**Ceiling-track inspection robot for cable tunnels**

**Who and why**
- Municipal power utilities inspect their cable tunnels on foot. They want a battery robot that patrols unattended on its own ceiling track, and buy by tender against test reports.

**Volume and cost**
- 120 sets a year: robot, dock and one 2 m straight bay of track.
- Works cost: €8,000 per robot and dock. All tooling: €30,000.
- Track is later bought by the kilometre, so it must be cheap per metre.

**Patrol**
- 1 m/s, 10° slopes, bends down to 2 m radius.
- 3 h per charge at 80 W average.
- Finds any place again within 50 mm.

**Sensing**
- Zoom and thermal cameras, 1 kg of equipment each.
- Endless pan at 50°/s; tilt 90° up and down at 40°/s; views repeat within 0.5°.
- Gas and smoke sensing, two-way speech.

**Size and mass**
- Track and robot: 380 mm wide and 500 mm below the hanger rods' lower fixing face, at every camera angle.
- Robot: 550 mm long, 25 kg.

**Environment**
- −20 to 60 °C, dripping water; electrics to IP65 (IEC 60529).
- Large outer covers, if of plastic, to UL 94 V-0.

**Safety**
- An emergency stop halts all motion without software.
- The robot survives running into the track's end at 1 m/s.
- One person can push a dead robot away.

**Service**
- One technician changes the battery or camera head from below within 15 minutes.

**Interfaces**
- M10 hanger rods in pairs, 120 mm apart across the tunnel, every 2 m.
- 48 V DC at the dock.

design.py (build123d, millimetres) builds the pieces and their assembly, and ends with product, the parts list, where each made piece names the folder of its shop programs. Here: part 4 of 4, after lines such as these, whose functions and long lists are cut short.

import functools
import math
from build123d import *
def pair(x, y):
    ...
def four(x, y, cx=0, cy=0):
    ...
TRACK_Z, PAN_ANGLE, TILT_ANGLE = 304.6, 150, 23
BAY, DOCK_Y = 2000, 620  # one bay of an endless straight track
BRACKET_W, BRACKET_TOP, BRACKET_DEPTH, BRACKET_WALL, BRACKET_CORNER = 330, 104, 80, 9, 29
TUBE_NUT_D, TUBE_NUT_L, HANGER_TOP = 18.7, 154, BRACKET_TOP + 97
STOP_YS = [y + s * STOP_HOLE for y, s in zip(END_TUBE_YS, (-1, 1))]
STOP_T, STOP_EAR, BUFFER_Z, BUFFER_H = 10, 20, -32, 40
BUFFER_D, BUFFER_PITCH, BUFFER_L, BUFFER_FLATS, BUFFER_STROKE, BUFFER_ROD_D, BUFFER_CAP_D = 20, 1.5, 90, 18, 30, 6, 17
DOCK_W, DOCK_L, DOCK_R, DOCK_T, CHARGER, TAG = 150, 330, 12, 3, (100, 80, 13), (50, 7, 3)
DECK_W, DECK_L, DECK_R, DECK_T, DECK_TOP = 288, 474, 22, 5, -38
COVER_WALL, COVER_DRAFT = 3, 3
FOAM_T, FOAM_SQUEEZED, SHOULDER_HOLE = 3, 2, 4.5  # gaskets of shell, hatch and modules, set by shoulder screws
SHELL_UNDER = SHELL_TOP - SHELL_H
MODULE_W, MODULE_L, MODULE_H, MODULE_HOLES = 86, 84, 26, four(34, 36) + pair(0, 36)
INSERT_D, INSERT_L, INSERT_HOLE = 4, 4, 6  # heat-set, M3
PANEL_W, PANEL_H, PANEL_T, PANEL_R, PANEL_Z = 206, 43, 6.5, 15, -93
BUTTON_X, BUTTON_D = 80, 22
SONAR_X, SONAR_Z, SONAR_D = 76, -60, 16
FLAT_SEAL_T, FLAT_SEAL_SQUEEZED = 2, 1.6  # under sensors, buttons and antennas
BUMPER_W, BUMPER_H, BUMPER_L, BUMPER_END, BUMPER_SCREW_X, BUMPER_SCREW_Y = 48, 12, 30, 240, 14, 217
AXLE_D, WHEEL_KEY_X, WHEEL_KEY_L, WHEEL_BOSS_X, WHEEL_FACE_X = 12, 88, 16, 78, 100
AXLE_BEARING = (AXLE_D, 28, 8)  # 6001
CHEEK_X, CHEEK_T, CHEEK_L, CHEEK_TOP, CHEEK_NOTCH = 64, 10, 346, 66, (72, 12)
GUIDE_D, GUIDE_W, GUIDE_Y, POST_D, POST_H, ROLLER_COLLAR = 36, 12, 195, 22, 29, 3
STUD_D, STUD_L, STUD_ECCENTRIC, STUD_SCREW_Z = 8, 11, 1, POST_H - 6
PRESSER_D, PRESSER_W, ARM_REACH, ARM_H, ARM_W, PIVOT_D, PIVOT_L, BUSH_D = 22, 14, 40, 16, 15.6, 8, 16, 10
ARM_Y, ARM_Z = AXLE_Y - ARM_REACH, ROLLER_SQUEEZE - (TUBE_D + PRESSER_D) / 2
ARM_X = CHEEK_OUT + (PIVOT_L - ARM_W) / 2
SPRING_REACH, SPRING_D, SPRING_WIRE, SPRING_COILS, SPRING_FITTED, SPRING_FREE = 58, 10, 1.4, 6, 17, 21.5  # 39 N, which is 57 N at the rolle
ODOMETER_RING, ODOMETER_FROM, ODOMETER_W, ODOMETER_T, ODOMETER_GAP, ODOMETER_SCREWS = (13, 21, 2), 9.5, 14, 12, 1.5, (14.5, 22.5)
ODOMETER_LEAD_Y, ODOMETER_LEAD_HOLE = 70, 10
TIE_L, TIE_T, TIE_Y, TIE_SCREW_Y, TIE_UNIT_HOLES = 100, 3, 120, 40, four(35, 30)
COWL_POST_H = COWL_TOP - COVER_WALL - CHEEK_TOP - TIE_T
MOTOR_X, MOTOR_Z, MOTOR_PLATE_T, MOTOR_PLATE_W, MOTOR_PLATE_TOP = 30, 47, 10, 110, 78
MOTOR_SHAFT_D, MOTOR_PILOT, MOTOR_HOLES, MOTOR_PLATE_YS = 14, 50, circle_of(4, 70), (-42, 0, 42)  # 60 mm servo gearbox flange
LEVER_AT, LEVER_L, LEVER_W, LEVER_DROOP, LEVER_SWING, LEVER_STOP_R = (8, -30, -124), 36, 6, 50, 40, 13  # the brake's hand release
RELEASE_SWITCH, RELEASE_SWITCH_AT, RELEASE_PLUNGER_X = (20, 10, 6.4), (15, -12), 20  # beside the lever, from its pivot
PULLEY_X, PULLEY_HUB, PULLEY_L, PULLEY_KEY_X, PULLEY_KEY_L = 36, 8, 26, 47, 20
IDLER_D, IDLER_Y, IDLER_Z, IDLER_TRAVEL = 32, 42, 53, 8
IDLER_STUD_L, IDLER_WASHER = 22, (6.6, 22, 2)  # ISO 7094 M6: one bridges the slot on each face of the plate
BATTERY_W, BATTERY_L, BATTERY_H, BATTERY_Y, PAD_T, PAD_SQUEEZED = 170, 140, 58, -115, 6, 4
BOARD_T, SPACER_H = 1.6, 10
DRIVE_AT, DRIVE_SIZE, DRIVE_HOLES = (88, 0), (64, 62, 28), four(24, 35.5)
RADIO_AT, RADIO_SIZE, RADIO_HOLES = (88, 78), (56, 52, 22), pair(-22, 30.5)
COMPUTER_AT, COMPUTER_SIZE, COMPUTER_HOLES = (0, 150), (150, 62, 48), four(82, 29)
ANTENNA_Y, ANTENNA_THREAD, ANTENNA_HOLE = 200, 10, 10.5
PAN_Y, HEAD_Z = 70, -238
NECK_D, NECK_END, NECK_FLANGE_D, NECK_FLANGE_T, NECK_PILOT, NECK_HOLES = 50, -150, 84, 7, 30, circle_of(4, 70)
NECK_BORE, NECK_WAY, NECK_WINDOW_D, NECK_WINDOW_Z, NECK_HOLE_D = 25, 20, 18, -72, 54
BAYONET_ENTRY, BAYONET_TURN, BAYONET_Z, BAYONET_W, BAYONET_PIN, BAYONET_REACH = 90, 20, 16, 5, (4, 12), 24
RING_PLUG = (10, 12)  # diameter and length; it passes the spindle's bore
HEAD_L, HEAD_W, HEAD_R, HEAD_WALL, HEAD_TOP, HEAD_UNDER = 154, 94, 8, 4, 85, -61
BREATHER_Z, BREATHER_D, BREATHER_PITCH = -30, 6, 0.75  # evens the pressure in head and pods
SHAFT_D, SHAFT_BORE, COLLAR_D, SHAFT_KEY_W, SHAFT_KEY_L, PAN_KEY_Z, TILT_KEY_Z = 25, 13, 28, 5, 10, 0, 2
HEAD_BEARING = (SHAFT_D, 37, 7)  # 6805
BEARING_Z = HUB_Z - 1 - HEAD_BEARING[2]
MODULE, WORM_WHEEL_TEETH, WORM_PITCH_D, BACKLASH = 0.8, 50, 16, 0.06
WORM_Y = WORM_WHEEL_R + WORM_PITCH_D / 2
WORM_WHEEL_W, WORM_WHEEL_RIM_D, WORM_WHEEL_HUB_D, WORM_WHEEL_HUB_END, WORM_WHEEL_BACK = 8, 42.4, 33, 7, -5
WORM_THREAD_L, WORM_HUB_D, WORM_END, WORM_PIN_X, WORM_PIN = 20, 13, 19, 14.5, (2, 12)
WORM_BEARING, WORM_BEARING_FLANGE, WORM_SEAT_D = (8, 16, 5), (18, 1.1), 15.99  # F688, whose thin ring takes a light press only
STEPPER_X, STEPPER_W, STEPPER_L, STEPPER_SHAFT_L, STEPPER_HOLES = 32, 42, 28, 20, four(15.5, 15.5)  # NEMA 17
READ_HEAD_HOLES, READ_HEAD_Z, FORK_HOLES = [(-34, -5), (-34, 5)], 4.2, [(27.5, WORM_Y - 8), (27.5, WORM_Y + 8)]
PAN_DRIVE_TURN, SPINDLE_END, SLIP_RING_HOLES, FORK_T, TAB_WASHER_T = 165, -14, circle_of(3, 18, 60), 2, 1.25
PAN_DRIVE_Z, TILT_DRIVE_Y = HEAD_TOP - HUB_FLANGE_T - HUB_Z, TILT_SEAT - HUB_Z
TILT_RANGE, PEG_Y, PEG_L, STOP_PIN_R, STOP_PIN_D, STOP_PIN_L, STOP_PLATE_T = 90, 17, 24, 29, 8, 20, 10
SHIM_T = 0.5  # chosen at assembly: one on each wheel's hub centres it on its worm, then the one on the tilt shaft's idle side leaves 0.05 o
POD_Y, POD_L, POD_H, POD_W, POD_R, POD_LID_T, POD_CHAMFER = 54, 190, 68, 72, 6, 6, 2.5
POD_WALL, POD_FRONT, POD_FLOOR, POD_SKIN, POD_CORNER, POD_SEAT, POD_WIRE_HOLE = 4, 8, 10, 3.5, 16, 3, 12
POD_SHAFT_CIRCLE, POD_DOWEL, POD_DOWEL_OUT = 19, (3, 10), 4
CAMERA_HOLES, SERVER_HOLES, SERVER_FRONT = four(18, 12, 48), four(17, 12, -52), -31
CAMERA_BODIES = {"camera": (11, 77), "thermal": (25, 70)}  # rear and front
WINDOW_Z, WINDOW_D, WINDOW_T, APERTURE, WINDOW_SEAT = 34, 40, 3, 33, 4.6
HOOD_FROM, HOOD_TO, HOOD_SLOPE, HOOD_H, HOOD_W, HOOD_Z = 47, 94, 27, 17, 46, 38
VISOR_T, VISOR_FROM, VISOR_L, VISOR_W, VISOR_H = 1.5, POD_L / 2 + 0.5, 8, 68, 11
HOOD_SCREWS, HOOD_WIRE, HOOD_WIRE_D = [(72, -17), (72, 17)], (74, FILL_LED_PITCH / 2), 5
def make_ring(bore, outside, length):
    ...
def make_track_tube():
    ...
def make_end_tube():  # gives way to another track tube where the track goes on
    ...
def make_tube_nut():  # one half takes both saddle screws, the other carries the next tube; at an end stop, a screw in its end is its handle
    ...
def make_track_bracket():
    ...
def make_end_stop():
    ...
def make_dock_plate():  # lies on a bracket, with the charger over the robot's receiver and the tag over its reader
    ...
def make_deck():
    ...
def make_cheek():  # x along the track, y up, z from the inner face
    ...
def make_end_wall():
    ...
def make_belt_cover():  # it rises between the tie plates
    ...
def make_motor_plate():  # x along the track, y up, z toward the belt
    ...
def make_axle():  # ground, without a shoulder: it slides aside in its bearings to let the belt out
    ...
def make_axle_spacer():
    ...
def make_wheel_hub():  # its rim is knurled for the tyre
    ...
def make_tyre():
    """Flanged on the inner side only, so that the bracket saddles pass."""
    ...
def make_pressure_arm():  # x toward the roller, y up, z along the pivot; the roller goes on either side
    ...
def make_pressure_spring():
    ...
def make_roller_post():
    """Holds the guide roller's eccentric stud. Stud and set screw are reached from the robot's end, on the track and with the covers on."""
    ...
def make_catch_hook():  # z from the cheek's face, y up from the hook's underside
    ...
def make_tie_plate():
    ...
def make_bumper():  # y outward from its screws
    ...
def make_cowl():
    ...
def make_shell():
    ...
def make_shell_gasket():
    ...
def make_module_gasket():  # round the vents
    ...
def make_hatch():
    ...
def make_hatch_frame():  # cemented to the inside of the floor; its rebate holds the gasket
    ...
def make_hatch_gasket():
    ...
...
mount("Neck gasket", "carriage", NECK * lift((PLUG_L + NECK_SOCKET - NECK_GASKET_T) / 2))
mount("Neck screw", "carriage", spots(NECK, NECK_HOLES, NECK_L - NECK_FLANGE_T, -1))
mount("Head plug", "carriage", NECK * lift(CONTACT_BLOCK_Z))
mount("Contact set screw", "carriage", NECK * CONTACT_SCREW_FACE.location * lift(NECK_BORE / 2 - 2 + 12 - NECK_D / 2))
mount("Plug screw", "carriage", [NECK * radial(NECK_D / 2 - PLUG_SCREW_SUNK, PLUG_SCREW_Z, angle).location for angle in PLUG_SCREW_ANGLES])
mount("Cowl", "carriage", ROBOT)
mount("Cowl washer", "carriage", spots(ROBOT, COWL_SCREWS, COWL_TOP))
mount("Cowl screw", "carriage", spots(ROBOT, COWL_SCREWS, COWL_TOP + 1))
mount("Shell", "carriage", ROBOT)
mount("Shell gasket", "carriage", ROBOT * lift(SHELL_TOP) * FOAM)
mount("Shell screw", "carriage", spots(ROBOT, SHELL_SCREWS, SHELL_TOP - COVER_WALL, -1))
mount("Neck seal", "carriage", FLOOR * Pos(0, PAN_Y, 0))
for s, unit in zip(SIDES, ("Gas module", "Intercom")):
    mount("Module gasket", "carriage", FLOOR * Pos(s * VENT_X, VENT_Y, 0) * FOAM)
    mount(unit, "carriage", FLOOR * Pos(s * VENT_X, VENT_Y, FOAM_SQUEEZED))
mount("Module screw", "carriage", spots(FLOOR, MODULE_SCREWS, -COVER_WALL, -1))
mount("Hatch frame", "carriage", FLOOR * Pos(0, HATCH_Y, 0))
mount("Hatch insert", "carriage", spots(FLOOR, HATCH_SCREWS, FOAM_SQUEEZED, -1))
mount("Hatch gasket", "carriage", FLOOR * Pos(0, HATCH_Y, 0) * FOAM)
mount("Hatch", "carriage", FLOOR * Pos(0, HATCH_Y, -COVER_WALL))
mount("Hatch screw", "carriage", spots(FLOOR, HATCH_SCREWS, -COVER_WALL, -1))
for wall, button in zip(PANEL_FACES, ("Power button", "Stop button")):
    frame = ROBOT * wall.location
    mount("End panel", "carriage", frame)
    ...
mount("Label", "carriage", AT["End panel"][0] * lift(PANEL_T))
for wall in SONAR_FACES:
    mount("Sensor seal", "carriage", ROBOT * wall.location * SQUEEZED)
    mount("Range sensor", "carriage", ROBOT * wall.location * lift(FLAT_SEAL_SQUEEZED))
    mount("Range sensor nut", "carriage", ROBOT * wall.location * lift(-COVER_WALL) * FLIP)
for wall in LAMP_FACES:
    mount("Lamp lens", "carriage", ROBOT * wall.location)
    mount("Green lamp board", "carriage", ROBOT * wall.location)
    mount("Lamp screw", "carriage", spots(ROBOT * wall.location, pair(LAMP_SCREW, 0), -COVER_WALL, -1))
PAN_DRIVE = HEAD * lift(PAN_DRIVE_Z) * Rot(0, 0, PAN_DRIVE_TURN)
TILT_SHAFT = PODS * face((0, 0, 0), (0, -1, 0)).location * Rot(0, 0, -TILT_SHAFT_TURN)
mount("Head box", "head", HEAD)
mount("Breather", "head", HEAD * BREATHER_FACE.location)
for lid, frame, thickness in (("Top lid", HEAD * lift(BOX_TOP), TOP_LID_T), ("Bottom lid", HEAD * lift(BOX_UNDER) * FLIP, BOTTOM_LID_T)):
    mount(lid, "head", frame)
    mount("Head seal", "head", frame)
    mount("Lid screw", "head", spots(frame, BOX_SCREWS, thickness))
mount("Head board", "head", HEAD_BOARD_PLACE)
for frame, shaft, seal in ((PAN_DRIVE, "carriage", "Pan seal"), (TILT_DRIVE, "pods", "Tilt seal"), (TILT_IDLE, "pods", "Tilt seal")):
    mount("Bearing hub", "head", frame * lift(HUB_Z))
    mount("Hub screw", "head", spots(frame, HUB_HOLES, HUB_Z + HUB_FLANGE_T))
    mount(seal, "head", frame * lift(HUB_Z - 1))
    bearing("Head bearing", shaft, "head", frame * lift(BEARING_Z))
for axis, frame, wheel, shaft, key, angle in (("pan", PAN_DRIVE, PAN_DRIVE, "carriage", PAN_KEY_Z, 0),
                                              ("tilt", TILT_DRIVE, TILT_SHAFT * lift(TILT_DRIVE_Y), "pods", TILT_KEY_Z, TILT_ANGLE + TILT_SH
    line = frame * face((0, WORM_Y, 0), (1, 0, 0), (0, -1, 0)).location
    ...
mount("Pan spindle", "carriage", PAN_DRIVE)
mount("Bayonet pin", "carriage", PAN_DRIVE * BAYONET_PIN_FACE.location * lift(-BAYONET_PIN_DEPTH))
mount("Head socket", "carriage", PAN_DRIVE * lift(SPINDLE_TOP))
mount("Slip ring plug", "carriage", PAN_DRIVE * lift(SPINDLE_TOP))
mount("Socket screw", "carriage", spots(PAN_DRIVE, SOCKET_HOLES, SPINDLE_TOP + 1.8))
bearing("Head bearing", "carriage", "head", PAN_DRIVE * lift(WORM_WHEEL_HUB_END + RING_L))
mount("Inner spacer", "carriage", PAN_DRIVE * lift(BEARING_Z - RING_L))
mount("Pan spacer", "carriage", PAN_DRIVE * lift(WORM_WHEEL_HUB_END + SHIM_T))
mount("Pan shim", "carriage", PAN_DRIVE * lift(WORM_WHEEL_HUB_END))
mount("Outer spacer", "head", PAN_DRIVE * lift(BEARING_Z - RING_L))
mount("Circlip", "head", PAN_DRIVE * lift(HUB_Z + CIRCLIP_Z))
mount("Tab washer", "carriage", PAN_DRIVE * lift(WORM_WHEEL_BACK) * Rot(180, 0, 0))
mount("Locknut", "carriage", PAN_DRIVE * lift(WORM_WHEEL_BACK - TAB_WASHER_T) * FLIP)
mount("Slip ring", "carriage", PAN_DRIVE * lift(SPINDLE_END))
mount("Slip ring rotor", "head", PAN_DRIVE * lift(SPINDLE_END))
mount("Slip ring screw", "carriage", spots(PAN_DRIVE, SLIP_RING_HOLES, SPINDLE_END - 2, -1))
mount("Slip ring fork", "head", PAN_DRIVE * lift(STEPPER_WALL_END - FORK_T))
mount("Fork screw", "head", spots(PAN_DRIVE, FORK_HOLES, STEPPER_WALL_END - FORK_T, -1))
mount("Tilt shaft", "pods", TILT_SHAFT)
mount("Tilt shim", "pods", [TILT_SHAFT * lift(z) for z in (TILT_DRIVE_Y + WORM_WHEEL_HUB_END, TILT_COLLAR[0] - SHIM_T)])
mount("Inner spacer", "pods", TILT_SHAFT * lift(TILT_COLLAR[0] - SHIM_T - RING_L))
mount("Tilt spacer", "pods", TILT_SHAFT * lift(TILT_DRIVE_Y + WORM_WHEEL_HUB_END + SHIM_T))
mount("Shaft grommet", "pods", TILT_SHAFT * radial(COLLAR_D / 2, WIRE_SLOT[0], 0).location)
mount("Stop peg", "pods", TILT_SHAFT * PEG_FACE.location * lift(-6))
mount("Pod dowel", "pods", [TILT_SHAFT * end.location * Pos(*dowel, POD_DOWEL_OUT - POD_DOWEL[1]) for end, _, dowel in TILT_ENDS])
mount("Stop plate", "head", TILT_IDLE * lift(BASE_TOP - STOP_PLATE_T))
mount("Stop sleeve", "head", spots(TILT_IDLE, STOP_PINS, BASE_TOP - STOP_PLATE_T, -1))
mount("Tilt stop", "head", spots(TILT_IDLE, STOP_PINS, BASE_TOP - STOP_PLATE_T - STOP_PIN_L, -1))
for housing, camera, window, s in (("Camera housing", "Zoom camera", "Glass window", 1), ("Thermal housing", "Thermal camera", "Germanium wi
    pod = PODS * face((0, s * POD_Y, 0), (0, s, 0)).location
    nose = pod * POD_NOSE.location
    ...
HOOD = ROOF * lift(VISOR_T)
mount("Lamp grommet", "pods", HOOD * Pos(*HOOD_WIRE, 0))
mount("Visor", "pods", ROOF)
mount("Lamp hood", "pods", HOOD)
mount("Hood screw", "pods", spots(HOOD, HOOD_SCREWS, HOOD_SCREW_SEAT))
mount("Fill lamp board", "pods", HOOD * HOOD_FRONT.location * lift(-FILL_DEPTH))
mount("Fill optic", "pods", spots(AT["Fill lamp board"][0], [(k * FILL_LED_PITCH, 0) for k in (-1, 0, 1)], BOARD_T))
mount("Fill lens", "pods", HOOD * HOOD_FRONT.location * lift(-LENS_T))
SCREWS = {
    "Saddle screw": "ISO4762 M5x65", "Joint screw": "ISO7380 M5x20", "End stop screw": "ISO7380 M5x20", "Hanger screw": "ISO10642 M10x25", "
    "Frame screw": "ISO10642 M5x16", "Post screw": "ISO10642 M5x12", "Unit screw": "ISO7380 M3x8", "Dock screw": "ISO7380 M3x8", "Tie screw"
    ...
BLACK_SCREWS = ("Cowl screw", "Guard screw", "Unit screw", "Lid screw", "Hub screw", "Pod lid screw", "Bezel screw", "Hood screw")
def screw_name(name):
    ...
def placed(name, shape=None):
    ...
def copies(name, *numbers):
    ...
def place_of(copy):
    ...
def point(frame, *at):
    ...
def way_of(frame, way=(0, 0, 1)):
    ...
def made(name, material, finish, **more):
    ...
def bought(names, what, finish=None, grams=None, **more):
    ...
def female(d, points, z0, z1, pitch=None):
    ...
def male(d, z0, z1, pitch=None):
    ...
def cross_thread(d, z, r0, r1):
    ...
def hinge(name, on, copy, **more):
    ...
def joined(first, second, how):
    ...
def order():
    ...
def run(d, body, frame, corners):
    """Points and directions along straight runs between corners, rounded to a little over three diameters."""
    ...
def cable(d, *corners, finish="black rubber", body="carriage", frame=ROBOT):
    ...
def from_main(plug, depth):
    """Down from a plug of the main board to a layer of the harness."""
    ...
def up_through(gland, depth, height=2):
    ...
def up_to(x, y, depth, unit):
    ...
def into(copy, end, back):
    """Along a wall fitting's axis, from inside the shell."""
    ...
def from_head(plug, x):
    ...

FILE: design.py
def cables():
    battery, module, slip_ring = BATTERY_Y + BATTERY_L / 2, SHELL_UNDER + COVER_WALL + FOAM_SQUEEZED + MODULE_H, HEAD_Z + PAN_DRIVE_Z + SPINDLE_END + 26
    computer, unit_z, antenna = COMPUTER_AT[1] - COMPUTER_SIZE[1] / 2, CHEEK_TOP + TIE_T + 5, DECK_TOP + FLAT_SEAL_SQUEEZED - 12
    spindle, switch = HEAD_Z + PAN_DRIVE_Z + SPINDLE_TOP - RING_PLUG[1], Vector(point(place_of("Release switch-1"), *RELEASE_SWITCH_AT, RELEASE_SWITCH[2]))

    def neck(x, y=28):
        """In at the neck's window and down to the contact block."""
        return (x, y, NECK_WINDOW_Z), (x, PAN_Y, NECK_WINDOW_Z), (x, PAN_Y, NECK_END + NECK_SHOULDER)

    red, blue, grey = "red plastic", "blue plastic", "grey plastic"
    lead_x = 3 - ARM_X - ARM_W - ODOMETER_T
    odometer = cable(3.5, *from_main("odometer", -81), *up_through(3, -81), (-26, 40, 2), (-36, ODOMETER_LEAD_Y, ARM_Z), (lead_x, ODOMETER_LEAD_Y, ARM_Z),
                     (lead_x, ARM_Y + ODOMETER_FROM, ARM_Z), finish=grey)
    odometer["through"][-1][0] = "far left arm"
    body = [
        cable(5, *from_main("battery", -90), (-75, battery, -90), finish=red),
        cable(3, *from_main("BMS", -80), (-61, battery, -80), finish=grey),
        cable(5, *from_main("drive", -94), *up_to(68, -7, -94, DRIVE_SIZE), finish=red),
        cable(3, *from_main("CAN", -87), *up_to(68, 21, -87, DRIVE_SIZE), finish=grey),
        cable(6, *up_to(106, -14, -102, DRIVE_SIZE)[::-1], *up_through(0, -102, MOTOR_Z - 30), finish="orange plastic"),
        cable(4, *up_to(88, -24, -88, DRIVE_SIZE)[::-1], *up_through(1, -88), (-4, -64, 2), (-4, -64, 34), (-118, -64, 34), (-118, -16, 34), finish="green plastic"),
        cable(3.5, *from_main("brake", -75), *up_through(4, -75), (-4, 58, 2), (-4, 58, switch.Z - TRACK_Z), Vector(switch.X, 58, switch.Z), switch),
        odometer,
        cable(3.5, *from_main("tag reader", -83), (-20, 18, -83), *up_through(2, -83), (18, -56, 2), (18, -56, unit_z), (18, 36 - TIE_Y, unit_z), finish=grey),
        cable(4.5, *from_main("charge", -78), (-40, -12, -78), (-8, -12, -78), *up_through(5, -78), (18, 52, 2), (18, 52, unit_z), (18, TIE_Y - 40, unit_z), finish=red),
        cable(4.5, *from_main("head", -78), (-30, 28, -75), *neck(-4.3)),
        cable(4, (29, computer, NECK_WINDOW_Z), (29, 28, NECK_WINDOW_Z), *neck(4.4), finish=blue),
        cable(4, (45, computer, NECK_WINDOW_Z), (45, 23, NECK_WINDOW_Z), *neck(0.2, 23), finish=blue),
        cable(4, (0, PAN_Y, spindle), (0, PAN_Y, slip_ring), finish=grey),
        cable(4, *from_main("computer", -80), (-24, 100, -80), (-24, computer, -80)),
        cable(4, (68, computer, -82), *up_to(68, 94, -82, RADIO_SIZE), finish=blue),
        cable(3, *from_main("radio", -76), (-30, 106, -76), (44, 106, -76), *up_to(80, 80, -76, RADIO_SIZE)),
        cable(2.5, (0, ANTENNA_Y, antenna), (0, ANTENNA_Y, -75), (104, 190, -75), *up_to(104, 92, -76, RADIO_SIZE)),
        cable(2.5, (0, -ANTENNA_Y, antenna), (0, -ANTENNA_Y, -74), (117, -ANTENNA_Y, -74), (117, 36, -77), *up_to(104, 62, -77, RADIO_SIZE)),
        cable(3, *from_main("gas", -80), (-90, 71, -80), (-90, 71, module), finish=grey),
        cable(3, *from_main("intercom", -84), (-32, 37, -84), (36, 37, -81), (56, 37, -81), (56, 37, module), finish=grey),
        cable(3, (50, computer, -81), (50, 90, -81), (50, 90, module), finish=blue),
        cable(3, *from_main("near range left", -78), (-106, -40, -78), (-106, -188.5, SONAR_Z), *into("Range sensor-1", -24, 10), finish=grey),
        cable(3, *from_main("near range right", -82), (-110, -60, -82), (-110, -188.5, -72), (40, -188.5, -72), *into("Range sensor-2", -24, 10), finish=grey),
        cable(3, *from_main("far range right", -78), (-90, 130, -78), (-90, 187, -72), (40, 187, -72), *into("Range sensor-3", -24, 11), finish=grey),
        cable(3, *from_main("far range left", -82), (-98, 130, -82), (-98, 160, SONAR_Z), *into("Range sensor-4", -24, 14), finish=grey),
        cable(2.5, *from_main("near headlight", -87), (-106, -40, -87), (-106, -192, PANEL_Z), *into("White lamp board-1", 0, 20)),
        cable(2.5, *from_main("far headlight", -84), (-86, 112, -84), (-84, 150, -100), (84, 150, -100), *into("White lamp board-2", 0, 25)),
        cable(2.5, *from_main("left lamp", -90), (-113, -100, -90), *into("Green lamp board-1", 0, 18)),
        cable(2.5, *from_main("right lamp", -90), (-108, 12, -90), (-90, 12, -108), (108, 12, -108), (108, -110, -90), *into("Green lamp board-2", 0, 22)),
        cable(3, *from_main("stop", -86), (-102, 150, PANEL_Z), *into("Stop button-1", -34, 14), finish=red),
        cable(2.5, *from_main("power", -96), (-36, -32, -96), (106, -32, -96), (106, -200, PANEL_Z), (BUTTON_X + 9, -200, PANEL_Z)),
        cable(6, *[(0, TIE_Y + CHARGER[1] / 2 + y, z) for y, z in ((0, -7), (22, -7), (22, HANGER_TOP - BRACKET_TOP))], body="track", frame=DOCK),
    ]
    in_head = functools.partial(cable, 2.5, body="head", frame=HEAD)
    drive = lambda *at: Vector(point(PAN_DRIVE, *at))
    rotor, stepper = PAN_DRIVE_Z + SPINDLE_END + ROTOR_END, (STEPPER_X + 16, WORM_Y - STEPPER_W / 2, 0)
    head = [  # the leads hang out of the open box, and are plugged in last
        cable(4, *from_head("slip ring", 36), (36, 0, rotor - 12.7), (0, 0, rotor - 12.7), (0, 0, rotor), body="head", frame=HEAD, finish=grey),
        in_head(*from_head("pan motor", -50), (-50, 31, PAN_DRIVE_Z), drive(*stepper), finish=red),
        in_head(*from_head("tilt motor", -48), (-48, STEPPER_W / 2 - TILT_DRIVE_Y, -35.5), finish=red),
        in_head(*from_head("pan encoder", 41), (41, -30, 22), drive(-28, 0, -16), drive(-28, 0, READ_HEAD_Z), finish=grey),
        in_head(*from_head("tilt encoder", 30), (30, -30, -8.5), finish=grey),
    ]
    for plug, housing, side, y, aside in (("camera", "Camera housing-1", 1, 4, -2.2), ("thermal", "Thermal housing-1", -1, 0, 0), ("fill lamp", "Camera housing-1", 1, 7, 2.2)):
        pod, d = place_of(housing), 1.8 if plug == "fill lamp" else 2.5
        out, shaft = lambda *at: Vector(point(pod, *at)), lambda r, y: Vector(point(TILT_SHAFT, r, aside, -y))
        inside = ([shaft(0, POD_Y + 26), out(-14, -22.3, HOOD_Z + HOOD_WIRE[1]), out(HOOD_WIRE[0], -22.3, HOOD_Z + HOOD_WIRE[1]),
                   Vector(point(HOOD, *HOOD_WIRE, HOOD_H / 2)), Vector(point(HOOD, HOOD_TO - FILL_DEPTH, HOOD_WIRE[1], HOOD_H / 2))]
                  if plug == "fill lamp" else [shaft(0, side * (POD_Y + 21)), out(SERVER_FRONT, 0, 21)])
        slack = [*from_head(plug, 40), (12, y, -47.5), (-15, y, -47.5), (-15, y, -28)]  # enough for the whole tilt
        through = run(d, "head", HEAD, [*slack, shaft(24, y), shaft(0, y), *inside])
        for spot in through[2 * len(slack):]:
            spot[0] = "pods"
        head.append({"d": d, "finish": "black rubber" if plug == "fill lamp" else blue, "through": through})
    for housing, (rear, _) in zip(("Camera housing-1", "Thermal housing-1"), CAMERA_BODIES.values()):
        head.append(cable(2.5, (rear, 7, 21), (SERVER_FRONT, 7, 21), body="pods", frame=place_of(housing), finish=grey))
    return body + head


if __name__ == "__main__":
    assembly = Compound(children=[
        *placed("Track tube", make_track_tube()),  # Track tube
        *placed("End tube", make_end_tube()),  # End tube
        *placed("Tube nut", make_tube_nut()),  # Tube nut
        *placed("Track bracket", make_track_bracket()),  # Track bracket
        *placed("End stop", make_end_stop()),  # End stop
        *placed("Dock plate", make_dock_plate()),  # Dock plate
        *placed("Deck", make_deck()),  # Deck
        *placed("Cheek", make_cheek()),  # Cheek
        *placed("End wall", make_end_wall()),  # End wall
        *placed("Belt cover", make_belt_cover()),  # Belt cover
        *placed("Motor plate", make_motor_plate()),  # Motor plate
        *placed("Axle", make_axle()),  # Axle
        *placed("Axle spacer", make_axle_spacer()),  # Axle spacer
        *placed("Wheel hub", make_wheel_hub()),  # Wheel hub
        *placed("Tyre", make_tyre()),  # Tyre
        *placed("Pressure arm", make_pressure_arm()),  # Pressure arm
        *placed("Pressure spring", make_pressure_spring()),  # Pressure spring
        *placed("Roller post", make_roller_post()),  # Roller post
        *placed("Catch hook", make_catch_hook()),  # Catch hook
        *placed("Tie plate", make_tie_plate()),  # Tie plate
        *placed("Bumper", make_bumper()),  # Bumper
        *placed("Cowl", make_cowl()),  # Cowl
        *placed("Shell", make_shell()),  # Shell
        *placed("Shell gasket", make_shell_gasket()),  # Shell gasket
        *placed("Module gasket", make_module_gasket()),  # Module gasket
        *placed("Hatch", make_hatch()),  # Hatch
        *placed("Hatch frame", make_hatch_frame()),  # Hatch frame
        *placed("Hatch gasket", make_hatch_gasket()),  # Hatch gasket
        *placed("Neck seal", make_neck_seal()),  # Neck seal
        *placed("End panel", make_end_panel()),  # End panel
        *placed("Headlight lens", make_headlight_lens()),  # Headlight lens
        *placed("Label", make_label()),  # Label
        *placed("Lamp lens", make_lamp_lens()),  # Lamp lens
        *placed("Battery tray", make_battery_tray()),  # Battery tray
        *placed("Battery pad", make_battery_pad()),  # Battery pad
        *placed("Battery strip", make_battery_strip()),  # Battery strip
        *placed("Neck", make_neck()),  # Neck
        *placed("Neck gasket", make_neck_gasket()),  # Neck gasket
        *placed("Pan spindle", make_pan_spindle()),  # Pan spindle
        *placed("Tilt shaft", make_tilt_shaft()),  # Tilt shaft
        *placed("Head box", make_head_box()),  # Head box
        *placed("Top lid", make_top_lid()),  # Top lid
        *placed("Bottom lid", make_bottom_lid()),  # Bottom lid
        *placed("Bearing hub", make_bearing_hub()),  # Bearing hub
        *placed("Inner spacer", make_inner_spacer()),  # Inner spacer
        *placed("Outer spacer", make_outer_spacer()),  # Outer spacer
        *placed("Pan spacer", make_pan_spacer()),  # Pan spacer
        *placed("Tilt spacer", make_tilt_spacer()),  # Tilt spacer
        *placed("Worm bracket", make_worm_bracket()),  # Worm bracket
        *placed("Worm shaft", make_worm_shaft()),  # Worm shaft
        *placed("Preload ring", make_preload_ring()),  # Preload ring
        *placed("Stop plate", make_stop_plate()),  # Stop plate
        *placed("Slip ring fork", make_slip_ring_fork()),  # Slip ring fork
        *placed("Camera housing", make_camera_housing()),  # Camera housing
        *placed("Thermal housing", make_thermal_housing()),  # Thermal housing
        *placed("Pod lid", make_pod_lid()),  # Pod lid
        *placed("Bezel", make_bezel()),  # Bezel
        *placed("Window gasket", make_window_gasket()),  # Window gasket
        *placed("Camera sled", make_camera_sled()),  # Camera sled
        *placed("Lamp hood", make_lamp_hood()),  # Lamp hood
        *placed("Visor", make_visor()),  # Visor
        *placed("Fill lens", make_fill_lens()),  # Fill lens
        *placed("Main board", make_main_board()),  # Main board
        *placed("Head board", make_head_board()),  # Head board
        *placed("White lamp board", make_white_lamp_board()),  # White lamp board
        *placed("Fill lamp board", make_fill_lamp_board()),  # Fill lamp board
        *placed("Green lamp board", make_green_lamp_board()),  # Green lamp board
        *placed("Gearmotor", make_gearmotor_case()),  # Gearmotor
        *placed("Gearmotor shaft", make_gearmotor_shaft()),  # Gearmotor shaft
        *placed("Brake lever", make_brake_lever()),  # Brake lever
        *placed("Release switch", make_release_switch()),  # Release switch
        *placed("Pulley", make_pulley(AXLE_D, 4)),  # Pulley
        *placed("Motor pulley", make_pulley(MOTOR_SHAFT_D, 5)),  # Motor pulley
        *placed("Belt", make_belt()),  # Belt
        *placed("Idler stud", make_roller_stud(16, IDLER_STUD_L)),  # Idler stud
        *placed("Idler roller", make_roller_tyre(IDLER_D, 16, grooved=False)),  # Idler roller
        *placed("Guide stud", make_roller_stud(GUIDE_W, STUD_L, d=STUD_D, eccentric=STUD_ECCENTRIC)),  # Guide stud
        *placed("Guide roller", make_roller_tyre(GUIDE_D, GUIDE_W)),  # Guide roller
        *placed("Pressure stud", make_roller_stud(PRESSER_W, 12)),  # Pressure stud
        *placed("Pressure roller", make_roller_tyre(PRESSER_D, PRESSER_W, grooved=False)),  # Pressure roller
        *placed("Odometer", make_odometer()),  # Odometer
        *placed("Odometer ring", make_ring(*ODOMETER_RING)),  # Odometer ring
        *placed("Worm", make_worm()),  # Worm
        *placed("Worm wheel", make_worm_wheel()),  # Worm wheel
        *placed("Stepper", make_stepper_case()),  # Stepper
        *placed("Stepper shaft", make_stepper_shaft()),  # Stepper shaft
        *placed("Encoder ring", make_ring(WORM_WHEEL_HUB_D + 0.1, 38, WORM_WHEEL_HUB_END - WORM_WHEEL_W / 2)),  # Encoder ring
        *placed("Encoder head", make_read_head()),  # Encoder head
        *placed("Slip ring", make_slip_ring_case()),  # Slip ring
        *placed("Slip ring rotor", make_slip_ring_rotor()),  # Slip ring rotor
        *placed("Battery", make_battery()),  # Battery
        *placed("Charge receiver", make_unit((100, 80, 10), TIE_UNIT_HOLES)),  # Charge receiver
        *placed("Charge transmitter", make_unit(CHARGER, TIE_UNIT_HOLES)),  # Charge transmitter
        *placed("Tag", make_tag()),  # Tag
        *placed("Tag reader", make_unit((84, 72, 10), TIE_UNIT_HOLES)),  # Tag reader
        *placed("Servo drive", make_flanged_unit(DRIVE_SIZE, DRIVE_HOLES, 3)),  # Servo drive
        *placed("Radio", make_flanged_unit(RADIO_SIZE, pair(-RADIO_HOLES[0][0], RADIO_HOLES[0][1]), 3)),  # Radio
        *placed("Computer", make_flanged_unit(COMPUTER_SIZE, COMPUTER_HOLES, 4, fins=20)),  # Computer
        *placed("Antenna", make_antenna()),  # Antenna
        *placed("Gas module", make_unit((MODULE_W, MODULE_L, MODULE_H), MODULE_HOLES)),  # Gas module
        *placed("Intercom", make_unit((MODULE_W, MODULE_L, MODULE_H), MODULE_HOLES, r=8)),  # Intercom
        *placed("Range sensor", make_sonar()),  # Range sensor
        *placed("Power button", make_button(False)),  # Power button
        *placed("Stop button", make_button(True)),  # Stop button
        *placed("Zoom camera", make_camera(CAMERA_BODIES["camera"], 32)),  # Zoom camera
        *placed("Thermal camera", make_camera(CAMERA_BODIES["thermal"], 30)),  # Thermal camera
        *placed("Video server", make_unit((42, 36, 16), four(17, 12))),  # Video server
        *placed("Glass window", make_turned_part((0, 0), (WINDOW_D / 2, 0), (WINDOW_D / 2, WINDOW_T), (0, WINDOW_T))),  # Glass window
        *placed("Germanium window", make_turned_part((0, 0), (WINDOW_D / 2, 0), (WINDOW_D / 2, WINDOW_T), (0, WINDOW_T))),  # Germanium window
        *placed("Axle bearing inner ring", make_inner_ring(*AXLE_BEARING)),  # Axle bearing inner ring
        *placed("Axle bearing outer ring", make_outer_ring(*AXLE_BEARING)),  # Axle bearing outer ring
        *placed("Head bearing inner ring", make_inner_ring(*HEAD_BEARING)),  # Head bearing inner ring
        *placed("Head bearing outer ring", make_outer_ring(*HEAD_BEARING)),  # Head bearing outer ring
        *placed("Worm bearing inner ring", make_inner_ring(*WORM_BEARING)),  # Worm bearing inner ring
        *placed("Worm bearing outer ring", make_flanged_ring(WORM_BEARING, WORM_BEARING_FLANGE)),  # Worm bearing outer ring
        *placed("Pan seal", make_lip_seal(COLLAR_D)),  # Pan seal
        *placed("Tilt seal", make_lip_seal(SHAFT_D)),  # Tilt seal
        *placed("Head seal", make_cord_seal(HEAD_L, HEAD_W, HEAD_R)),  # Head seal
        *placed("Pod seal", make_cord_seal(POD_L, POD_H, POD_R)),  # Pod seal
        *placed("Buffer", make_buffer()),  # Buffer
        *placed("Tilt stop", make_shoulder_screw(6, STOP_PIN_L)),  # Tilt stop
        *placed("Stop sleeve", make_ring(6, STOP_PIN_D, STOP_PIN_L)),  # Stop sleeve
        *placed("Shaft grommet", make_oval_grommet(*WIRE_SLOT[1:], 6)),  # Shaft grommet
        *placed("Head socket", make_socket()),  # Head socket
        *placed("Slip ring plug", make_slip_ring_plug()),  # Slip ring plug
        *placed("Head plug", make_plug()),  # Head plug
        *placed("Breather", make_breather()),  # Breather
        *placed("Fill optic", make_fill_optic()),  # Fill optic
        *placed("Arm bush", make_ring(PIVOT_D + 0.04, BUSH_D, 15)),  # Arm bush
        *placed("Cable bush", make_grommet(POD_WIRE_HOLE, POD_FLOOR - POD_SEAT)),  # Cable bush
        *placed("Lamp grommet", make_grommet(HOOD_WIRE_D, POD_WALL + 0.5 + VISOR_T)),  # Lamp grommet
        *placed("Sensor seal", make_ring(SONAR_D, SONAR_D + 6, FLAT_SEAL_T)),  # Sensor seal
        *placed("Button seal", make_ring(BUTTON_D, BUTTON_D + 6, FLAT_SEAL_T)),  # Button seal
        *placed("Antenna seal", make_ring(ANTENNA_THREAD, ANTENNA_THREAD + 6, FLAT_SEAL_T)),  # Antenna seal
        *placed("Tube plug", make_tube_plug()),  # Tube plug
        *placed("Pivot screw", make_shoulder_screw(PIVOT_D, PIVOT_L)),  # Pivot screw
        *placed("Shell screw", make_shoulder_screw(4, COVER_WALL + FOAM_SQUEEZED)),  # Shell screw
        *placed("Module screw", make_shoulder_screw(4, COVER_WALL + FOAM_SQUEEZED)),  # Module screw
        *placed("Hatch screw", make_shoulder_screw(4, COVER_WALL + FOAM_SQUEEZED)),  # Hatch screw
        *placed("Hatch insert", make_turned_part((1.5, 0), (INSERT_D / 2, 0), (INSERT_D / 2, -INSERT_L), (1.5, -INSERT_L))),  # Hatch insert
        *placed("Gland", make_gland()),  # Gland
        *placed("Locknut", make_locknut()),  # Locknut
        *placed("Tab washer", make_tab_washer()),  # Tab washer
        *placed("Disc spring", make_disc_spring()),  # Disc spring
        *placed("Circlip", make_circlip()),  # Circlip
        *placed("Cheek dowel", make_spring_pin(6, 14)),  # Cheek dowel
        *placed("Stop peg", make_spring_pin(4, PEG_L)),  # Stop peg
        *placed("Worm pin", make_spring_pin(*WORM_PIN)),  # Worm pin
        *placed("Bayonet pin", make_dowel(*BAYONET_PIN)),  # Bayonet pin
        *placed("Pod dowel", make_dowel(*POD_DOWEL)),  # Pod dowel
        *placed("Wheel key", make_key(4, WHEEL_KEY_L)),  # Wheel key
        *placed("Pulley key", make_key(4, PULLEY_KEY_L)),  # Pulley key
        *placed("Motor pulley key", make_key(5, PULLEY_KEY_L)),  # Motor pulley key
        *placed("Worm wheel key", make_key(SHAFT_KEY_W, SHAFT_KEY_L)),  # Worm wheel key
        *placed("Cowl post", make_hex_spacer(4, 8, COWL_POST_H, 10)),  # Cowl post

        *placed("Board spacer", make_hex_spacer(3, 5.5, SPACER_H, 5)),  # Board spacer
        *placed("Wheel washer", make_ring(5.3, 15, 1.2)),  # Wheel washer
        *placed("Cowl washer", make_ring(4.3, 12, 1)),  # Cowl washer
        *placed("Pan shim", make_ring(SHAFT_D + 0.1, 35, SHIM_T)),  # Pan shim
        *placed("Tilt shim", make_ring(SHAFT_D + 0.1, 35, SHIM_T)),  # Tilt shim
        *placed("Idler washer", make_ring(*IDLER_WASHER)),  # Idler washer
        *placed("Coupling nut", make_nut(10, 17, 30)),  # Coupling nut
        *placed("Idler nut", make_nut(6, 10, 5.2)),  # Idler nut
        *placed("Worm nut", make_locking_nut()),  # Worm nut
        *placed("Antenna nut", make_nut(ANTENNA_THREAD, 16, 5)),  # Antenna nut
        *placed("Range sensor nut", make_nut(SONAR_D, 20, 4)),  # Range sensor nut
        *placed("Button nut", make_nut(BUTTON_D, 27, 3.5)),  # Button nut
        *placed("Saddle screw"),  # Saddle screw
        *placed("Joint screw"),  # Joint screw
        *placed("End stop screw"),  # End stop screw
        *placed("Hanger screw"),  # Hanger screw
        *placed("Hanger rod"),  # Hanger rod
        *placed("Frame screw"),  # Frame screw
        *placed("Post screw"),  # Post screw
        *placed("Unit screw"),  # Unit screw
        *placed("Dock screw"),  # Dock screw
        *placed("Guard screw"),  # Guard screw
        *placed("Tie screw"),  # Tie screw
        *placed("Gearmotor screw"),  # Gearmotor screw
        *placed("Pulley set screw"),  # Pulley set screw
        *placed("Odometer screw"),  # Odometer screw
        *placed("Wheel screw"),  # Wheel screw
        *placed("Stud set screw"),  # Stud set screw
        *placed("Hook screw"),  # Hook screw
        *placed("Tray screw"),  # Tray screw
        *placed("Board screw"),  # Board screw
        *placed("Neck screw"),  # Neck screw
        *placed("Plug screw"),  # Plug screw
        *placed("Cowl screw"),  # Cowl screw
        *placed("Panel screw"),  # Panel screw
        *placed("Lamp screw"),  # Lamp screw
        *placed("Lid screw"),  # Lid screw
        *placed("Hub screw"),  # Hub screw
        *placed("Encoder screw"),  # Encoder screw
        *placed("Stepper screw"),  # Stepper screw
        *placed("Contact set screw"),  # Contact set screw
        *placed("Socket screw"),  # Socket screw
        *placed("Slip ring screw"),  # Slip ring screw
        *placed("Fork screw"),  # Fork screw
        *placed("Pod screw"),  # Pod screw
        *placed("Sled screw"),  # Sled screw
        *placed("Camera screw"),  # Camera screw
        *placed("Pod lid screw"),  # Pod lid screw
        *placed("Bezel screw"),  # Bezel screw
        *placed("Hood screw"),  # Hood screw
    ])

    ALU, SHEET_ALU, STEEL, TURNED_STEEL = "aluminium 6061-T6", "aluminium 5052-H32", "stainless steel 304", "stainless steel 303"
    BLACK, GLOSS, GREY = "#15161a anodised", "#0c0d12 gloss plastic", "#23242c paint"
    GEARMOTOR = "brushless planetary servo gearmotor 24 V 150 W, 3.4 N m at 375 rpm at its output, with encoder, spring-applied brake and latching hand release with monitoring switch, IP65"
    STEPPER = "NEMA 17 stepper motor 42 x 28, 0.2 N m, 1 A, with slotted shaft"
    WORM_SET = "of a matched set, module 0.8, 50:1, 28 mm centres"
    SLIP_RING = "capsule slip ring 12.5 mm, 18 circuits of 2 A, for Ethernet"
    HEAD_SOCKET = "pad half of a spring-contact connector for bayonet mounts, 14 poles of 3 A, with a keyed crimp plug on its back"
    GUIDE = "polyurethane guide roller 36 x 12 on an eccentric 8 mm stud, sealed ball bearing"
    PRESSER, IDLER = (f"polyurethane stud roller {size} M6, sealed ball bearing, thread lock" for size in ("22 x 14", "32 x 16"))
    # From buffer to buffer. The controller takes its place anew from the tag on each bracket, counts on with the odometer, and halts 50 mm short of each.
    TRAVEL = [STOP_YS[0] + STOP_T / 2 + BUFFER_H + BUMPER_END, STOP_YS[1] - STOP_T / 2 - BUFFER_H - BUMPER_END]

    product = {
        "name": "rail-mounted tunnel inspection robot",
        "yearly": 120,
        "stands": False,
        "mounted": copies("Hanger rod"),
        "pieces": {
            **made("Track tube", STEEL, "matt stainless steel"), **made("End tube", STEEL, "matt stainless steel"), **made("Tube nut", ALU, "aluminium"),
            **made("Track bracket", "aluminium A356", "#e4e5ea paint"), **made("Dock plate", SHEET_ALU, "aluminium"),
            **made("End stop", ALU, "aluminium"), **made("Deck", ALU, BLACK), **made("Cheek", ALU, BLACK), **made("Motor plate", ALU, BLACK),
            **made("Axle", TURNED_STEEL, "stainless steel"), **made("Axle spacer", TURNED_STEEL, "stainless steel"),
            **made("Wheel hub", ALU, "aluminium"), **made("Tyre", "TPU", "#b9b8b0 plastic"), **made("Pressure arm", ALU, BLACK),
            **made("Pressure spring", STEEL, "stainless steel"), **made("Roller post", ALU, "aluminium"), **made("Catch hook", STEEL, "stainless steel"),
            **made("End wall", SHEET_ALU, BLACK), **made("Belt cover", SHEET_ALU, BLACK), **made("Tie plate", SHEET_ALU, BLACK), **made("Bumper", ALU, "aluminium"),
            **made("Cowl", "ABS V0", GLOSS), **made("Shell", "ABS V0", GLOSS), **made("Shell gasket", "foam", "black foam"),  # closed-cell, as all foam here
            **made("Hatch", "ABS V0", GLOSS), **made("Hatch frame", "ABS V0", "black plastic"), **made("Hatch gasket", "foam", "black foam"),
            **made("Module gasket", "foam", "black foam"), **made("Neck seal", "rubber EPDM", "black rubber"), **made("End panel", "PA12", "#0c0d12 gloss paint"),
            **made("Headlight lens", "acrylic", "#c9ccd8 plastic"), **made("Label", "PET", "#e6e23c plastic"), **made("Lamp lens", "resin", "#2fe6b0 plastic"),
            **made("Battery tray", SHEET_ALU, "aluminium"), **made("Battery pad", "foam", "dark grey foam"), **made("Battery strip", "foam", "dark grey foam"),
            **made("Neck", ALU, BLACK), **made("Neck gasket", "foam", "black foam"),
            **made("Pan spindle", TURNED_STEEL, "stainless steel", threads=male(SHAFT_D, SPINDLE_END, SPINDLE_THREAD_END, 1.5)),
            **made("Tilt shaft", TURNED_STEEL, "stainless steel"), **made("Head box", "aluminium 6063-T6", GREY),
            **made("Top lid", ALU, GREY), **made("Bottom lid", ALU, GREY),
            **made("Bearing hub", ALU, BLACK), **made("Inner spacer", TURNED_STEEL, "stainless steel"), **made("Outer spacer", TURNED_STEEL, "stainless steel"),
            **made("Pan spacer", TURNED_STEEL, "stainless steel"), **made("Tilt spacer", TURNED_STEEL, "stainless steel"), **made("Worm bracket", ALU, "aluminium"),
            **made("Worm shaft", TURNED_STEEL, "stainless steel", threads=male(6, WORM_TAIL, WORM_SHOULDER - 1.5)),
            **made("Preload ring", TURNED_STEEL, "stainless steel"), **made("Stop plate", ALU, "aluminium"), **made("Slip ring fork", SHEET_ALU, "aluminium"),
            **made("Camera housing", ALU, GREY), **made("Thermal housing", ALU, GREY), **made("Pod lid", ALU, GREY), **made("Bezel", ALU, BLACK),
            **made("Window gasket", "rubber EPDM", "black rubber"), **made("Camera sled", SHEET_ALU, "aluminium"),
            **made("Lamp hood", ALU, GREY), **made("Visor", SHEET_ALU, GREY), **made("Fill lens", "acrylic", "clear"),
            **made("Main board", "FR4", "green"), **made("Head board", "FR4", "green"),
            **made("White lamp board", "FR4", "white"), **made("Fill lamp board", "FR4", "white"), **made("Green lamp board", "FR4", "white"),

            **{name: {"bought": screw_name(name), "finish": "blackened stainless steel" if name in BLACK_SCREWS else "stainless steel"} for name in SCREWS},
            **bought("Cheek dowel", "slotted spring pin ISO 8752 6x14", "stainless steel", 2), **bought("Stop peg", f"slotted spring pin ISO 8752 4x{PEG_L}", "stainless steel", 1.5),
            **bought("Worm pin", "slotted spring pin ISO 8752 2x12", "stainless steel", 0.2), **bought("Bayonet pin", "ISO2338 4x12"), **bought("Pod dowel", "ISO2338 3x10"),
            **bought("Worm", f"hardened and ground worm, bore 8, {WORM_SET}", "steel", 30, material="case-hardening steel 16MnCr5"),
            **bought("Worm wheel", f"throated worm wheel, bore 25 with keyway, {WORM_SET}", "bronze", 68, material="phosphor bronze"),
            **bought("Idler washer", "extra large washer ISO 7094 M6", "stainless steel", 5.5), **bought("Idler nut", "ISO4032 M6, thread lock", "stainless steel"),
            **bought("Hatch insert", "INSERT M3x4"), **bought("Worm nut", "ISO7040 M6"), **bought("Antenna nut", "ISO4035 M10x0.75"), **bought("Gland", "GLAND M12"),
            **bought("Axle bearing inner ring, Axle bearing outer ring", "BEARING 6001"), **bought("Head bearing inner ring, Head bearing outer ring", "BEARING 6805"),
            **bought("Worm bearing inner ring, Worm bearing outer ring", "flanged ball bearing F688 8 x 16 x 5", "steel", 2),
            **bought("Coupling nut", "coupling nut DIN 6334 M10", "zinc steel", 36, threads=female(10, [(0, 0)], 0, 30)),
            **bought("Buffer", "hydraulic buffer, self-compensating shock absorber M20x1.5, 30 mm stroke, 50 J, -20 to 80 C, with polyurethane cap, thread lock", "steel", 190,
                     threads=male(BUFFER_D, 0, -BUFFER_L, BUFFER_PITCH)),
            **bought("Tilt stop", "shoulder screw ISO 7379 6x20 M5, 12.9, thread lock", "blackened steel", 8, threads=male(5, -STOP_PIN_L, -STOP_PIN_L - 9.5)),
            **bought("Stop sleeve", "rubber sleeve 6 x 8 x 20", "black rubber", 0.5, material="rubber EPDM"),
            **bought("Shaft grommet", "oval rubber cable grommet for a 20 x 10 slot", "black rubber", 0.4, material="rubber EPDM"),
            **bought("Head socket", HEAD_SOCKET, "black plastic", 5), **bought("Slip ring plug", HEAD_SOCKET, "black plastic", 1.5),
            **bought("Head plug", "pin half of a spring-contact connector for bayonet mounts, 14 poles of 3 A, with leads", "black plastic", 16),
            **bought("Breather", "membrane vent M6x0.75 with O-ring seal, IP67", "black plastic", 1, threads=male(BREATHER_D, 0, -6, BREATHER_PITCH)),
            **bought("Fill optic", "LED collimator lens 10 mm, 25 degrees", "clear", 0.3, material="PC"),
            **bought("Wheel washer", "large washer ISO 7093 M5", "stainless steel", 1.5), **bought("Cowl washer", "large washer ISO 7093 M4, stainless", "blackened steel", 0.8),
            **bought("Tab washer", "tab washer DIN 5406 MB5", "steel", 5), **bought("Pan shim, Tilt shim", "shim ring DIN 988 25x35x0.5", "steel", 1.8),
            **bought("Wheel key", "parallel key DIN 6885 A 4x4x16", "stainless steel", 2), **bought("Pulley key", "parallel key DIN 6885 A 4x4x20", "stainless steel", 2.5),
            **bought("Motor pulley key", "parallel key DIN 6885 A 5x5x20", "stainless steel", 4), **bought("Worm wheel key", "parallel key DIN 6885 A 5x5x10", "steel", 1.8),
            **bought("Pivot screw", "shoulder screw ISO 7379 8x16 M6, thread lock", "stainless steel", 13, threads=male(6, -PIVOT_L, -PIVOT_L - 11)),
            **bought("Shell screw, Module screw, Hatch screw", "shoulder screw DIN 923 M3 x 5, stainless, nylon patch", "blackened steel", 1.2, threads=male(3, -5, -9.5)),
            **bought("Arm bush", "polymer plain bearing bush 8 x 10 x 15", "#d8c890 plastic", 0.6, material="acetal (POM)"),
            **bought("Cable bush", "rubber cable grommet for a 12 mm hole", "black rubber", 0.4, material="rubber EPDM"),
            **bought("Lamp grommet", "rubber cable grommet for a 5 mm hole", "black rubber", 0.1, material="rubber EPDM"),
            **bought("Sensor seal", "flat sealing ring 16 x 22 x 2 EPDM", "black rubber", 0.4, material="rubber EPDM"),
            **bought("Button seal", "flat sealing ring 22 x 28 x 2 EPDM", "black rubber", 0.6, material="rubber EPDM"),
            **bought("Antenna seal", "flat sealing ring 10 x 16 x 2 EPDM", "black rubber", 0.3, material="rubber EPDM"),
            **bought("Tube plug", "rubber end plug for 25 x 3 tube", "black rubber", 6, material="rubber EPDM"),
            **bought("Cowl post", "hexagon spacer M4 x 12, male and female", "stainless steel", 4, threads=male(4, 0, -10) + female(4, [(0, 0)], COWL_POST_H, 3)),
            **bought("Board spacer", "hexagon spacer M3 x 10, male and female, thread lock and thread sealant", "stainless steel", 2, threads=male(3, 0, -5) + female(3, [(0, 0)], SPACER_H, 3)),
            **bought("Locknut", "shaft nut DIN 981 KM5 M25x1.5", "steel", 28, threads=female(SHAFT_D, [(0, 0)], 0, 7, 1.5)),
            **bought("Circlip", "internal circlip of constant section, without lugs, for a DIN 472 groove in a 37 mm bore (retaining clip)", "blackened steel", 4.1, material="spring steel", flexible=True),
            **bought("Disc spring", "disc spring DIN 2093 C 16, 16 x 8.2 x 0.4, 0.9 high", "blackened steel", 0.5, material="spring steel", flexible=True),
            **bought("Pan seal", "lip seal 28 x 35 x 4 NBR", "black rubber", 2, material="rubber NBR"), **bought("Tilt seal", "lip seal 25 x 35 x 4 NBR", "black rubber", 3, material="rubber NBR"),
            **bought("Head seal", "O-ring 148 x 1.5 EPDM", "black rubber", 1, material="rubber EPDM"), **bought("Pod seal", "O-ring 155 x 1.5 EPDM", "black rubber", 1, material="rubber EPDM"),
            **bought("Gearmotor", GEARMOTOR, "black paint", 1950, threads=female(5, MOTOR_HOLES, 0, -10)), **bought("Gearmotor shaft", GEARMOTOR, "steel", 85),
            **bought("Brake lever", GEARMOTOR, "red paint", 14), **bought("Release switch", GEARMOTOR, "black plastic", 4),
            **bought("Pulley", "timing pulley HTD 5M, 24 teeth, for 15 mm belt, bore 12 with keyway", "aluminium", 52, threads=cross_thread(4, PULLEY_HUB / 2, 14, 7.8)),
            **bought("Motor pulley", "timing pulley HTD 5M, 24 teeth, for 15 mm belt, bore 14 with keyway", "aluminium", 50, threads=cross_thread(4, PULLEY_HUB / 2, 14, 9.3)),
            **bought("Belt", "toothed belt HTD 750-5M-15, 5 mm pitch", "black rubber", 42, material="rubber CR"),
            **bought("Guide stud", GUIDE, "stainless steel", 13), **bought("Guide roller", GUIDE, "#55565c plastic", 28, material="TPU"),
            **bought("Pressure stud", PRESSER, "stainless steel", 9, threads=male(6, 0, -12)), **bought("Pressure roller", PRESSER, "#303034 plastic", 12, material="TPU"),
            **bought("Idler stud", IDLER, "stainless steel", 12, threads=male(6, 0, -IDLER_STUD_L)), **bought("Idler roller", IDLER, "#303034 plastic", 26),
            **bought("Odometer", "incremental magnetic encoder read head 12 V, A and B open collector, IP67, with lead", "black plastic", 8),
            **bought("Odometer ring", "magnetic pole ring 13 x 21 x 2, 16 poles", "dark grey plastic", 1.5),  # 64 counts a turn, 1.1 mm each
            **bought("Stepper", STEPPER, "black paint", 165, threads=female(3, STEPPER_HOLES, 0, -4.5)), **bought("Stepper shaft", STEPPER, "steel", 6.5),
            **bought("Encoder ring", "magnetic code ring 33 x 38 for absolute encoder", "dark grey plastic", 4),
            **bought("Encoder head", "absolute magnetic encoder read head, 16 bit, SSI, 3.3 V", "blue plastic", 6),
            **bought("Slip ring", SLIP_RING, "black plastic", 12), **bought("Slip ring rotor", SLIP_RING, "#c8a040 plastic", 4),
            # Computer, drive and radio give their heat to the deck: on patrol the bay stands about 14 K over the tunnel's air, and 5 K at the dock, where
            # drive and computer sleep. The BMS warms the cells before it charges them below 0 C, and holds the charge off above 60 C; the charger
            # feeds the bus and not the pack alone, so a docked robot runs on it meanwhile and keeps its charge.
            **bought("Battery", "wide-temperature LiFePO4 battery pack 25.6 V 12 Ah, -30 to 80 C, with BMS protection, thermistor, cell warming, coulomb counter on isolated RS-485, "
                     "keyed XT30 plug and keyed signal plug", "#2a5db0 plastic", 2800),
            **bought("Charge receiver", "wireless charge receiver 29.2 V 5 A with enable input and blocking diode, potted, with lead and keyed plug", "black plastic", 210,
                     threads=female(3, TIE_UNIT_HOLES, 0, 6)),
            **bought("Charge transmitter", "wireless charge transmitter 48 V 170 W, potted, with lead", "black plastic", 260, threads=female(3, TIE_UNIT_HOLES, 0, 6)),
            **bought("Tag", "self-adhesive on-metal RFID tag 50 x 7 x 3", "black plastic", 2),
            **bought("Tag reader", "RFID tag reader 12 V RS-485, potted", "#e0a020 plastic", 110, threads=female(3, TIE_UNIT_HOLES, 0, 6)),
            **bought("Servo drive", "servo drive 24 V 10 A, 20 A peak, CAN", "dark grey paint", 220),
            **bought("Radio", "WAPI wireless LAN client 12 V 4 W", "aluminium", 130),
            **bought("Computer", "fanless industrial computer 9-36 V 15 W, 3 Ethernet ports, 4 serial ports, USB, 128 GB", "aluminium", 800),
            **bought("Antenna", "2.4 and 5 GHz bulkhead antenna", "black plastic", 20, threads=male(ANTENNA_THREAD, 0, -12, 0.75)),
            **bought("Gas module", "gas, smoke and humidity sensor module (O2, H2S, CO, CH4) 12 V 2 W, with vent membrane", "grey plastic", 260, threads=female(3, MODULE_HOLES, 0, 6)),
            **bought("Intercom", "USB speaker and microphone module 12 V 5 W, with vent membrane", "black plastic", 190, threads=female(3, MODULE_HOLES, 0, 6)),
            **bought("Range sensor", "ultrasonic range sensor M16, 12 V, IP67", "#5a5a64 plastic", 18, threads=male(SONAR_D, 0, -24, 1)),
            **bought("Range sensor nut", "sensor nut M16x1", "black plastic", 1.5, threads=female(SONAR_D, [(0, 0)], 0, 4, 1)),
            **bought("Power button", "latching push button 22 mm, IP67", "black paint", 35, threads=male(BUTTON_D, 0, -20, 1)),
            **bought("Stop button", "emergency stop button 22 mm, normally closed, IP67", "red plastic", 45, threads=male(BUTTON_D, 0, -20, 1)),
            **bought("Button nut", "button nut M22x1", "zinc steel", 6, threads=female(BUTTON_D, [(0, 0)], 0, 3.5, 1)),
            **bought("Zoom camera", "block camera 4K, 10x zoom, 12 V 4 W", "black paint", 190, threads=female(3, CAMERA_HOLES, 0, 5)),
            **bought("Thermal camera", "thermal camera core 640 x 480 with lens, 12 V 2 W", "black paint", 150, threads=female(3, CAMERA_HOLES, 0, 5)),
            **bought("Video server", "IP video encoder board 12 V 2 W, feeds its camera through the video lead", "green plastic", 35, threads=female(3, four(17, 12), 0, 6)),
            **bought("Glass window", "coated glass window 40 x 3", "clear", 9, material="glass"),
            **bought("Germanium window", "coated germanium window 40 x 3", "#3a3648 paint", 20, material="glass"),
        },
        "bodies": BODIES,
        "joins": [
            *joined(copies("Cheek dowel"), copies("Deck"), "press"), *joined(copies("Cheek dowel"), copies("Cheek", 1, 2, 1, 2), "press"),
            *joined(copies("Tyre"), copies("Wheel hub"), "overmould"),
            *joined(copies("Axle bearing outer ring"), copies("Cheek", 1, 2, 1, 2), "press"), *joined(copies("Arm bush"), copies("Pressure arm"), "press"),
            *joined(copies("Head bearing outer ring"), copies("Bearing hub", 1, 2, 3, 1), "press"),
            *joined(copies("Pan seal") + copies("Tilt seal"), copies("Bearing hub"), "press"), *joined(copies("Stop peg") + copies("Pod dowel"), copies("Tilt shaft"), "press"),
            *joined(copies("Bayonet pin"), copies("Pan spindle"), "press"), *joined(copies("Worm bearing outer ring"), copies("Worm bracket", 1, 1, 2, 2), "press"),
            *joined(copies("Worm pin"), copies("Worm"), "press"), *joined(copies("Worm pin"), copies("Worm shaft"), "press"),
            *joined(copies("Fill optic"), copies("Fill lamp board"), "glue"),
            ["Worm wheel-2", "Tilt shaft-1", "glue"],  # retaining compound takes up the key's play; the pan wheel is clamped by its nut
            *joined(copies("Cable bush"), copies("Camera housing") + copies("Thermal housing"), "press"),
            *joined(copies("Shaft grommet"), copies("Tilt shaft"), "press"), *joined(copies("Tube plug"), copies("End tube"), "press"),
            *joined(copies("Hatch insert"), copies("Hatch frame"), "press"), *joined(copies("Hatch frame"), copies("Shell"), "glue"),
            *joined(copies("Tag"), copies("Track bracket") + copies("Dock plate"), "glue"), *joined(copies("Odometer ring"), copies("Pressure roller", 3), "glue"),
            *joined(copies("Encoder ring"), copies("Worm wheel"), "glue"), *joined(copies("Neck seal"), copies("Shell"), "glue"),
            *joined(copies("Headlight lens") + copies("Label"), copies("End panel", 1, 2, 1), "glue"), *joined(copies("Fill lens"), copies("Lamp hood"), "glue"),
            *joined(copies("White lamp board") + copies("Fill lamp board"), copies("End panel") + copies("Lamp hood"), "glue"), *joined(copies("Green lamp board"), copies("Shell"), "glue"),
            *joined(copies("Battery pad"), copies("Deck"), "glue"), *joined(copies("Battery strip"), copies("Battery tray"), "glue"),
            *joined(copies("Axle bearing inner ring"), copies("Axle", 1, 1, 2, 2), "glue"),  # weak retaining compound, which lets go under a drift
            *joined(copies("Lamp lens") + copies("End panel"), copies("Shell"), "glue"),
            *joined(copies("Cheek") + copies("Motor plate") + copies("Bumper") + copies("Neck"), copies("Deck"), "glue"),
            *joined(copies("Bearing hub"), copies("Top lid") + copies("Head box", 1, 1), "glue"),
            *joined(copies("Camera housing") + copies("Thermal housing"), copies("Tilt shaft"), "glue"),
            *joined(copies("Lamp hood") + copies("Camera housing"), copies("Visor"), "glue"),
        ],
        "joints": [
            {"name": "travel", "type": "slide", "on": "track", "moves": "carriage", "at": point(ROBOT, 0, 0, 0), "axis": [0, 1, 0], "range": TRAVEL},
            {"name": "pan", "type": "hinge", "on": "carriage", "moves": "head", "at": point(PAN_DRIVE, 0, 0, BEARING_Z), "axis": [0, 0, 1]},
            {"name": "tilt", "type": "hinge", "on": "head", "moves": "pods", "at": point(HEAD, 0, 0, 0), "axis": way_of(HEAD, (0, 1, 0)),
             "range": [-TILT_RANGE - TILT_ANGLE, TILT_RANGE - TILT_ANGLE]},
            hinge("pan worm", "head", "Worm-1"), hinge("tilt worm", "head", "Worm-2"),
            hinge("near axle", "carriage", "Axle-1"), hinge("far axle", "carriage", "Axle-2"), hinge("gearmotor shaft", "carriage", "Gearmotor shaft-1"),
            hinge("brake lever", "carriage", "Brake lever-1", range=[0, LEVER_SWING], holds_by=["Gearmotor-1", "Brake lever-1"]),
            hinge("near idler", "carriage", "Idler roller-1"), hinge("far idler", "carriage", "Idler roller-2"),
            *[joint for k, (corner, side, s) in enumerate(CORNERS, 1) for joint in (
                hinge(f"{corner} arm", "carriage", f"Pressure arm-{k}", axis=[-s, 0, 0], range=[0, 3]),  # its working give; the spring is solid at 4 degrees
                hinge(f"{corner} pressure roller", f"{corner} arm", f"Pressure roller-{k}"),
                hinge(f"{corner} guide roller", "carriage", f"Guide roller-{k}"))],
        ],
        "stops": [{"joint": "travel", "at": TRAVEL[k], "between": [f"Bumper-{k + 1}", f"Buffer-{k + 1}"]} for k in (0, 1)]
                 + [{"joint": "brake lever", "at": at, "between": ["Brake lever-1", "Gearmotor-1"]} for at in (0, LEVER_SWING)],
        "couples": [
            {"follows": "near axle", "drive": "travel", "between": ["Tyre-1", "Track tube-1"], "friction": True},  # all four tyres drive
            {"follows": "gearmotor shaft", "drive": "near axle", "between": ["Motor pulley-1", "Pulley-1"], "belt": "Belt-1"},
            {"follows": "far axle", "drive": "gearmotor shaft", "between": ["Pulley-2", "Motor pulley-1"], "belt": "Belt-1"},
            *[{"follows": f"{corner} {roller.lower()}", "drive": "travel", "between": [f"{roller}-{k}", f"Track tube-{2 - k % 2}"], "friction": True}
              for k, (corner, _, _) in enumerate(CORNERS, 1) for roller in ("Guide roller", "Pressure roller")],
            *[{"follows": f"{axis} worm", "drive": axis, "ratio": -WORM_WHEEL_TEETH, "between": [f"Worm-{k}", f"Worm wheel-{k}"]} for k, axis in ((1, "pan"), (2, "tilt"))],
        ],
        "springs": [{"copy": f"Pressure spring-{k}", "from": ["carriage", point(AT["Pressure spring"][k - 1], 0, 0, 0)],
                     "to": [f"{corner} arm", point(AT["Pressure spring"][k - 1], 0, 0, SPRING_FITTED)]} for k, (corner, _, _) in enumerate(CORNERS, 1)],
        # Travel: geared 8:1, on a radius of 30 mm; the brake holds 1.3 N m at the motor. Pan and tilt: 0.15 N m at speed x 50 x 0.32; the worms run in polyglycol grease and lock at rest.
        "drives": [
            {"joint": "travel", "by": ["Gearmotor-1", "Gearmotor shaft-1"], "rated": 110, "peak": 165, "speed": 1000, "brake": True},
            {"joint": "pan", "by": ["Stepper-1", "Stepper shaft-1"], "rated": 2.4, "peak": 3, "speed": 50},
            {"joint": "tilt", "by": ["Stepper-2", "Stepper shaft-2"], "rated": 2.4, "peak": 3, "speed": 40},
        ],
        "tools": [{"on": "Camera housing-1", "at": point(AT["Camera housing"][0], 48, 0, POD_FLOOR), "payload_kg": 1},
                  {"on": "Thermal housing-1", "at": point(AT["Thermal housing"][0], 48, 0, POD_FLOOR), "payload_kg": 1}],
        "tolerances": {"together": [["Deck", "Cheek"]]},
        "cables": cables(),
        "order": order(),
        "show": [
            {"light": True, "seconds": 0.3},
            {"move": {"travel": -700, "pan": 120, "tilt": -23}, "seconds": 1.8},
            {"move": {"pan": 210, "tilt": 45}, "seconds": 1.4},
            {"move": {"pan": 30, "tilt": -50}, "seconds": 1.6},
            {"move": {"travel": DOCK_Y, "pan": 0, "tilt": 0}, "seconds": 2.2},
        ],
        "spec": {"grams": 33000, "volts": 25.6, "watts": 80, "run_hours": 3, "ip": 65, "celsius": [-20, 60]},
    }
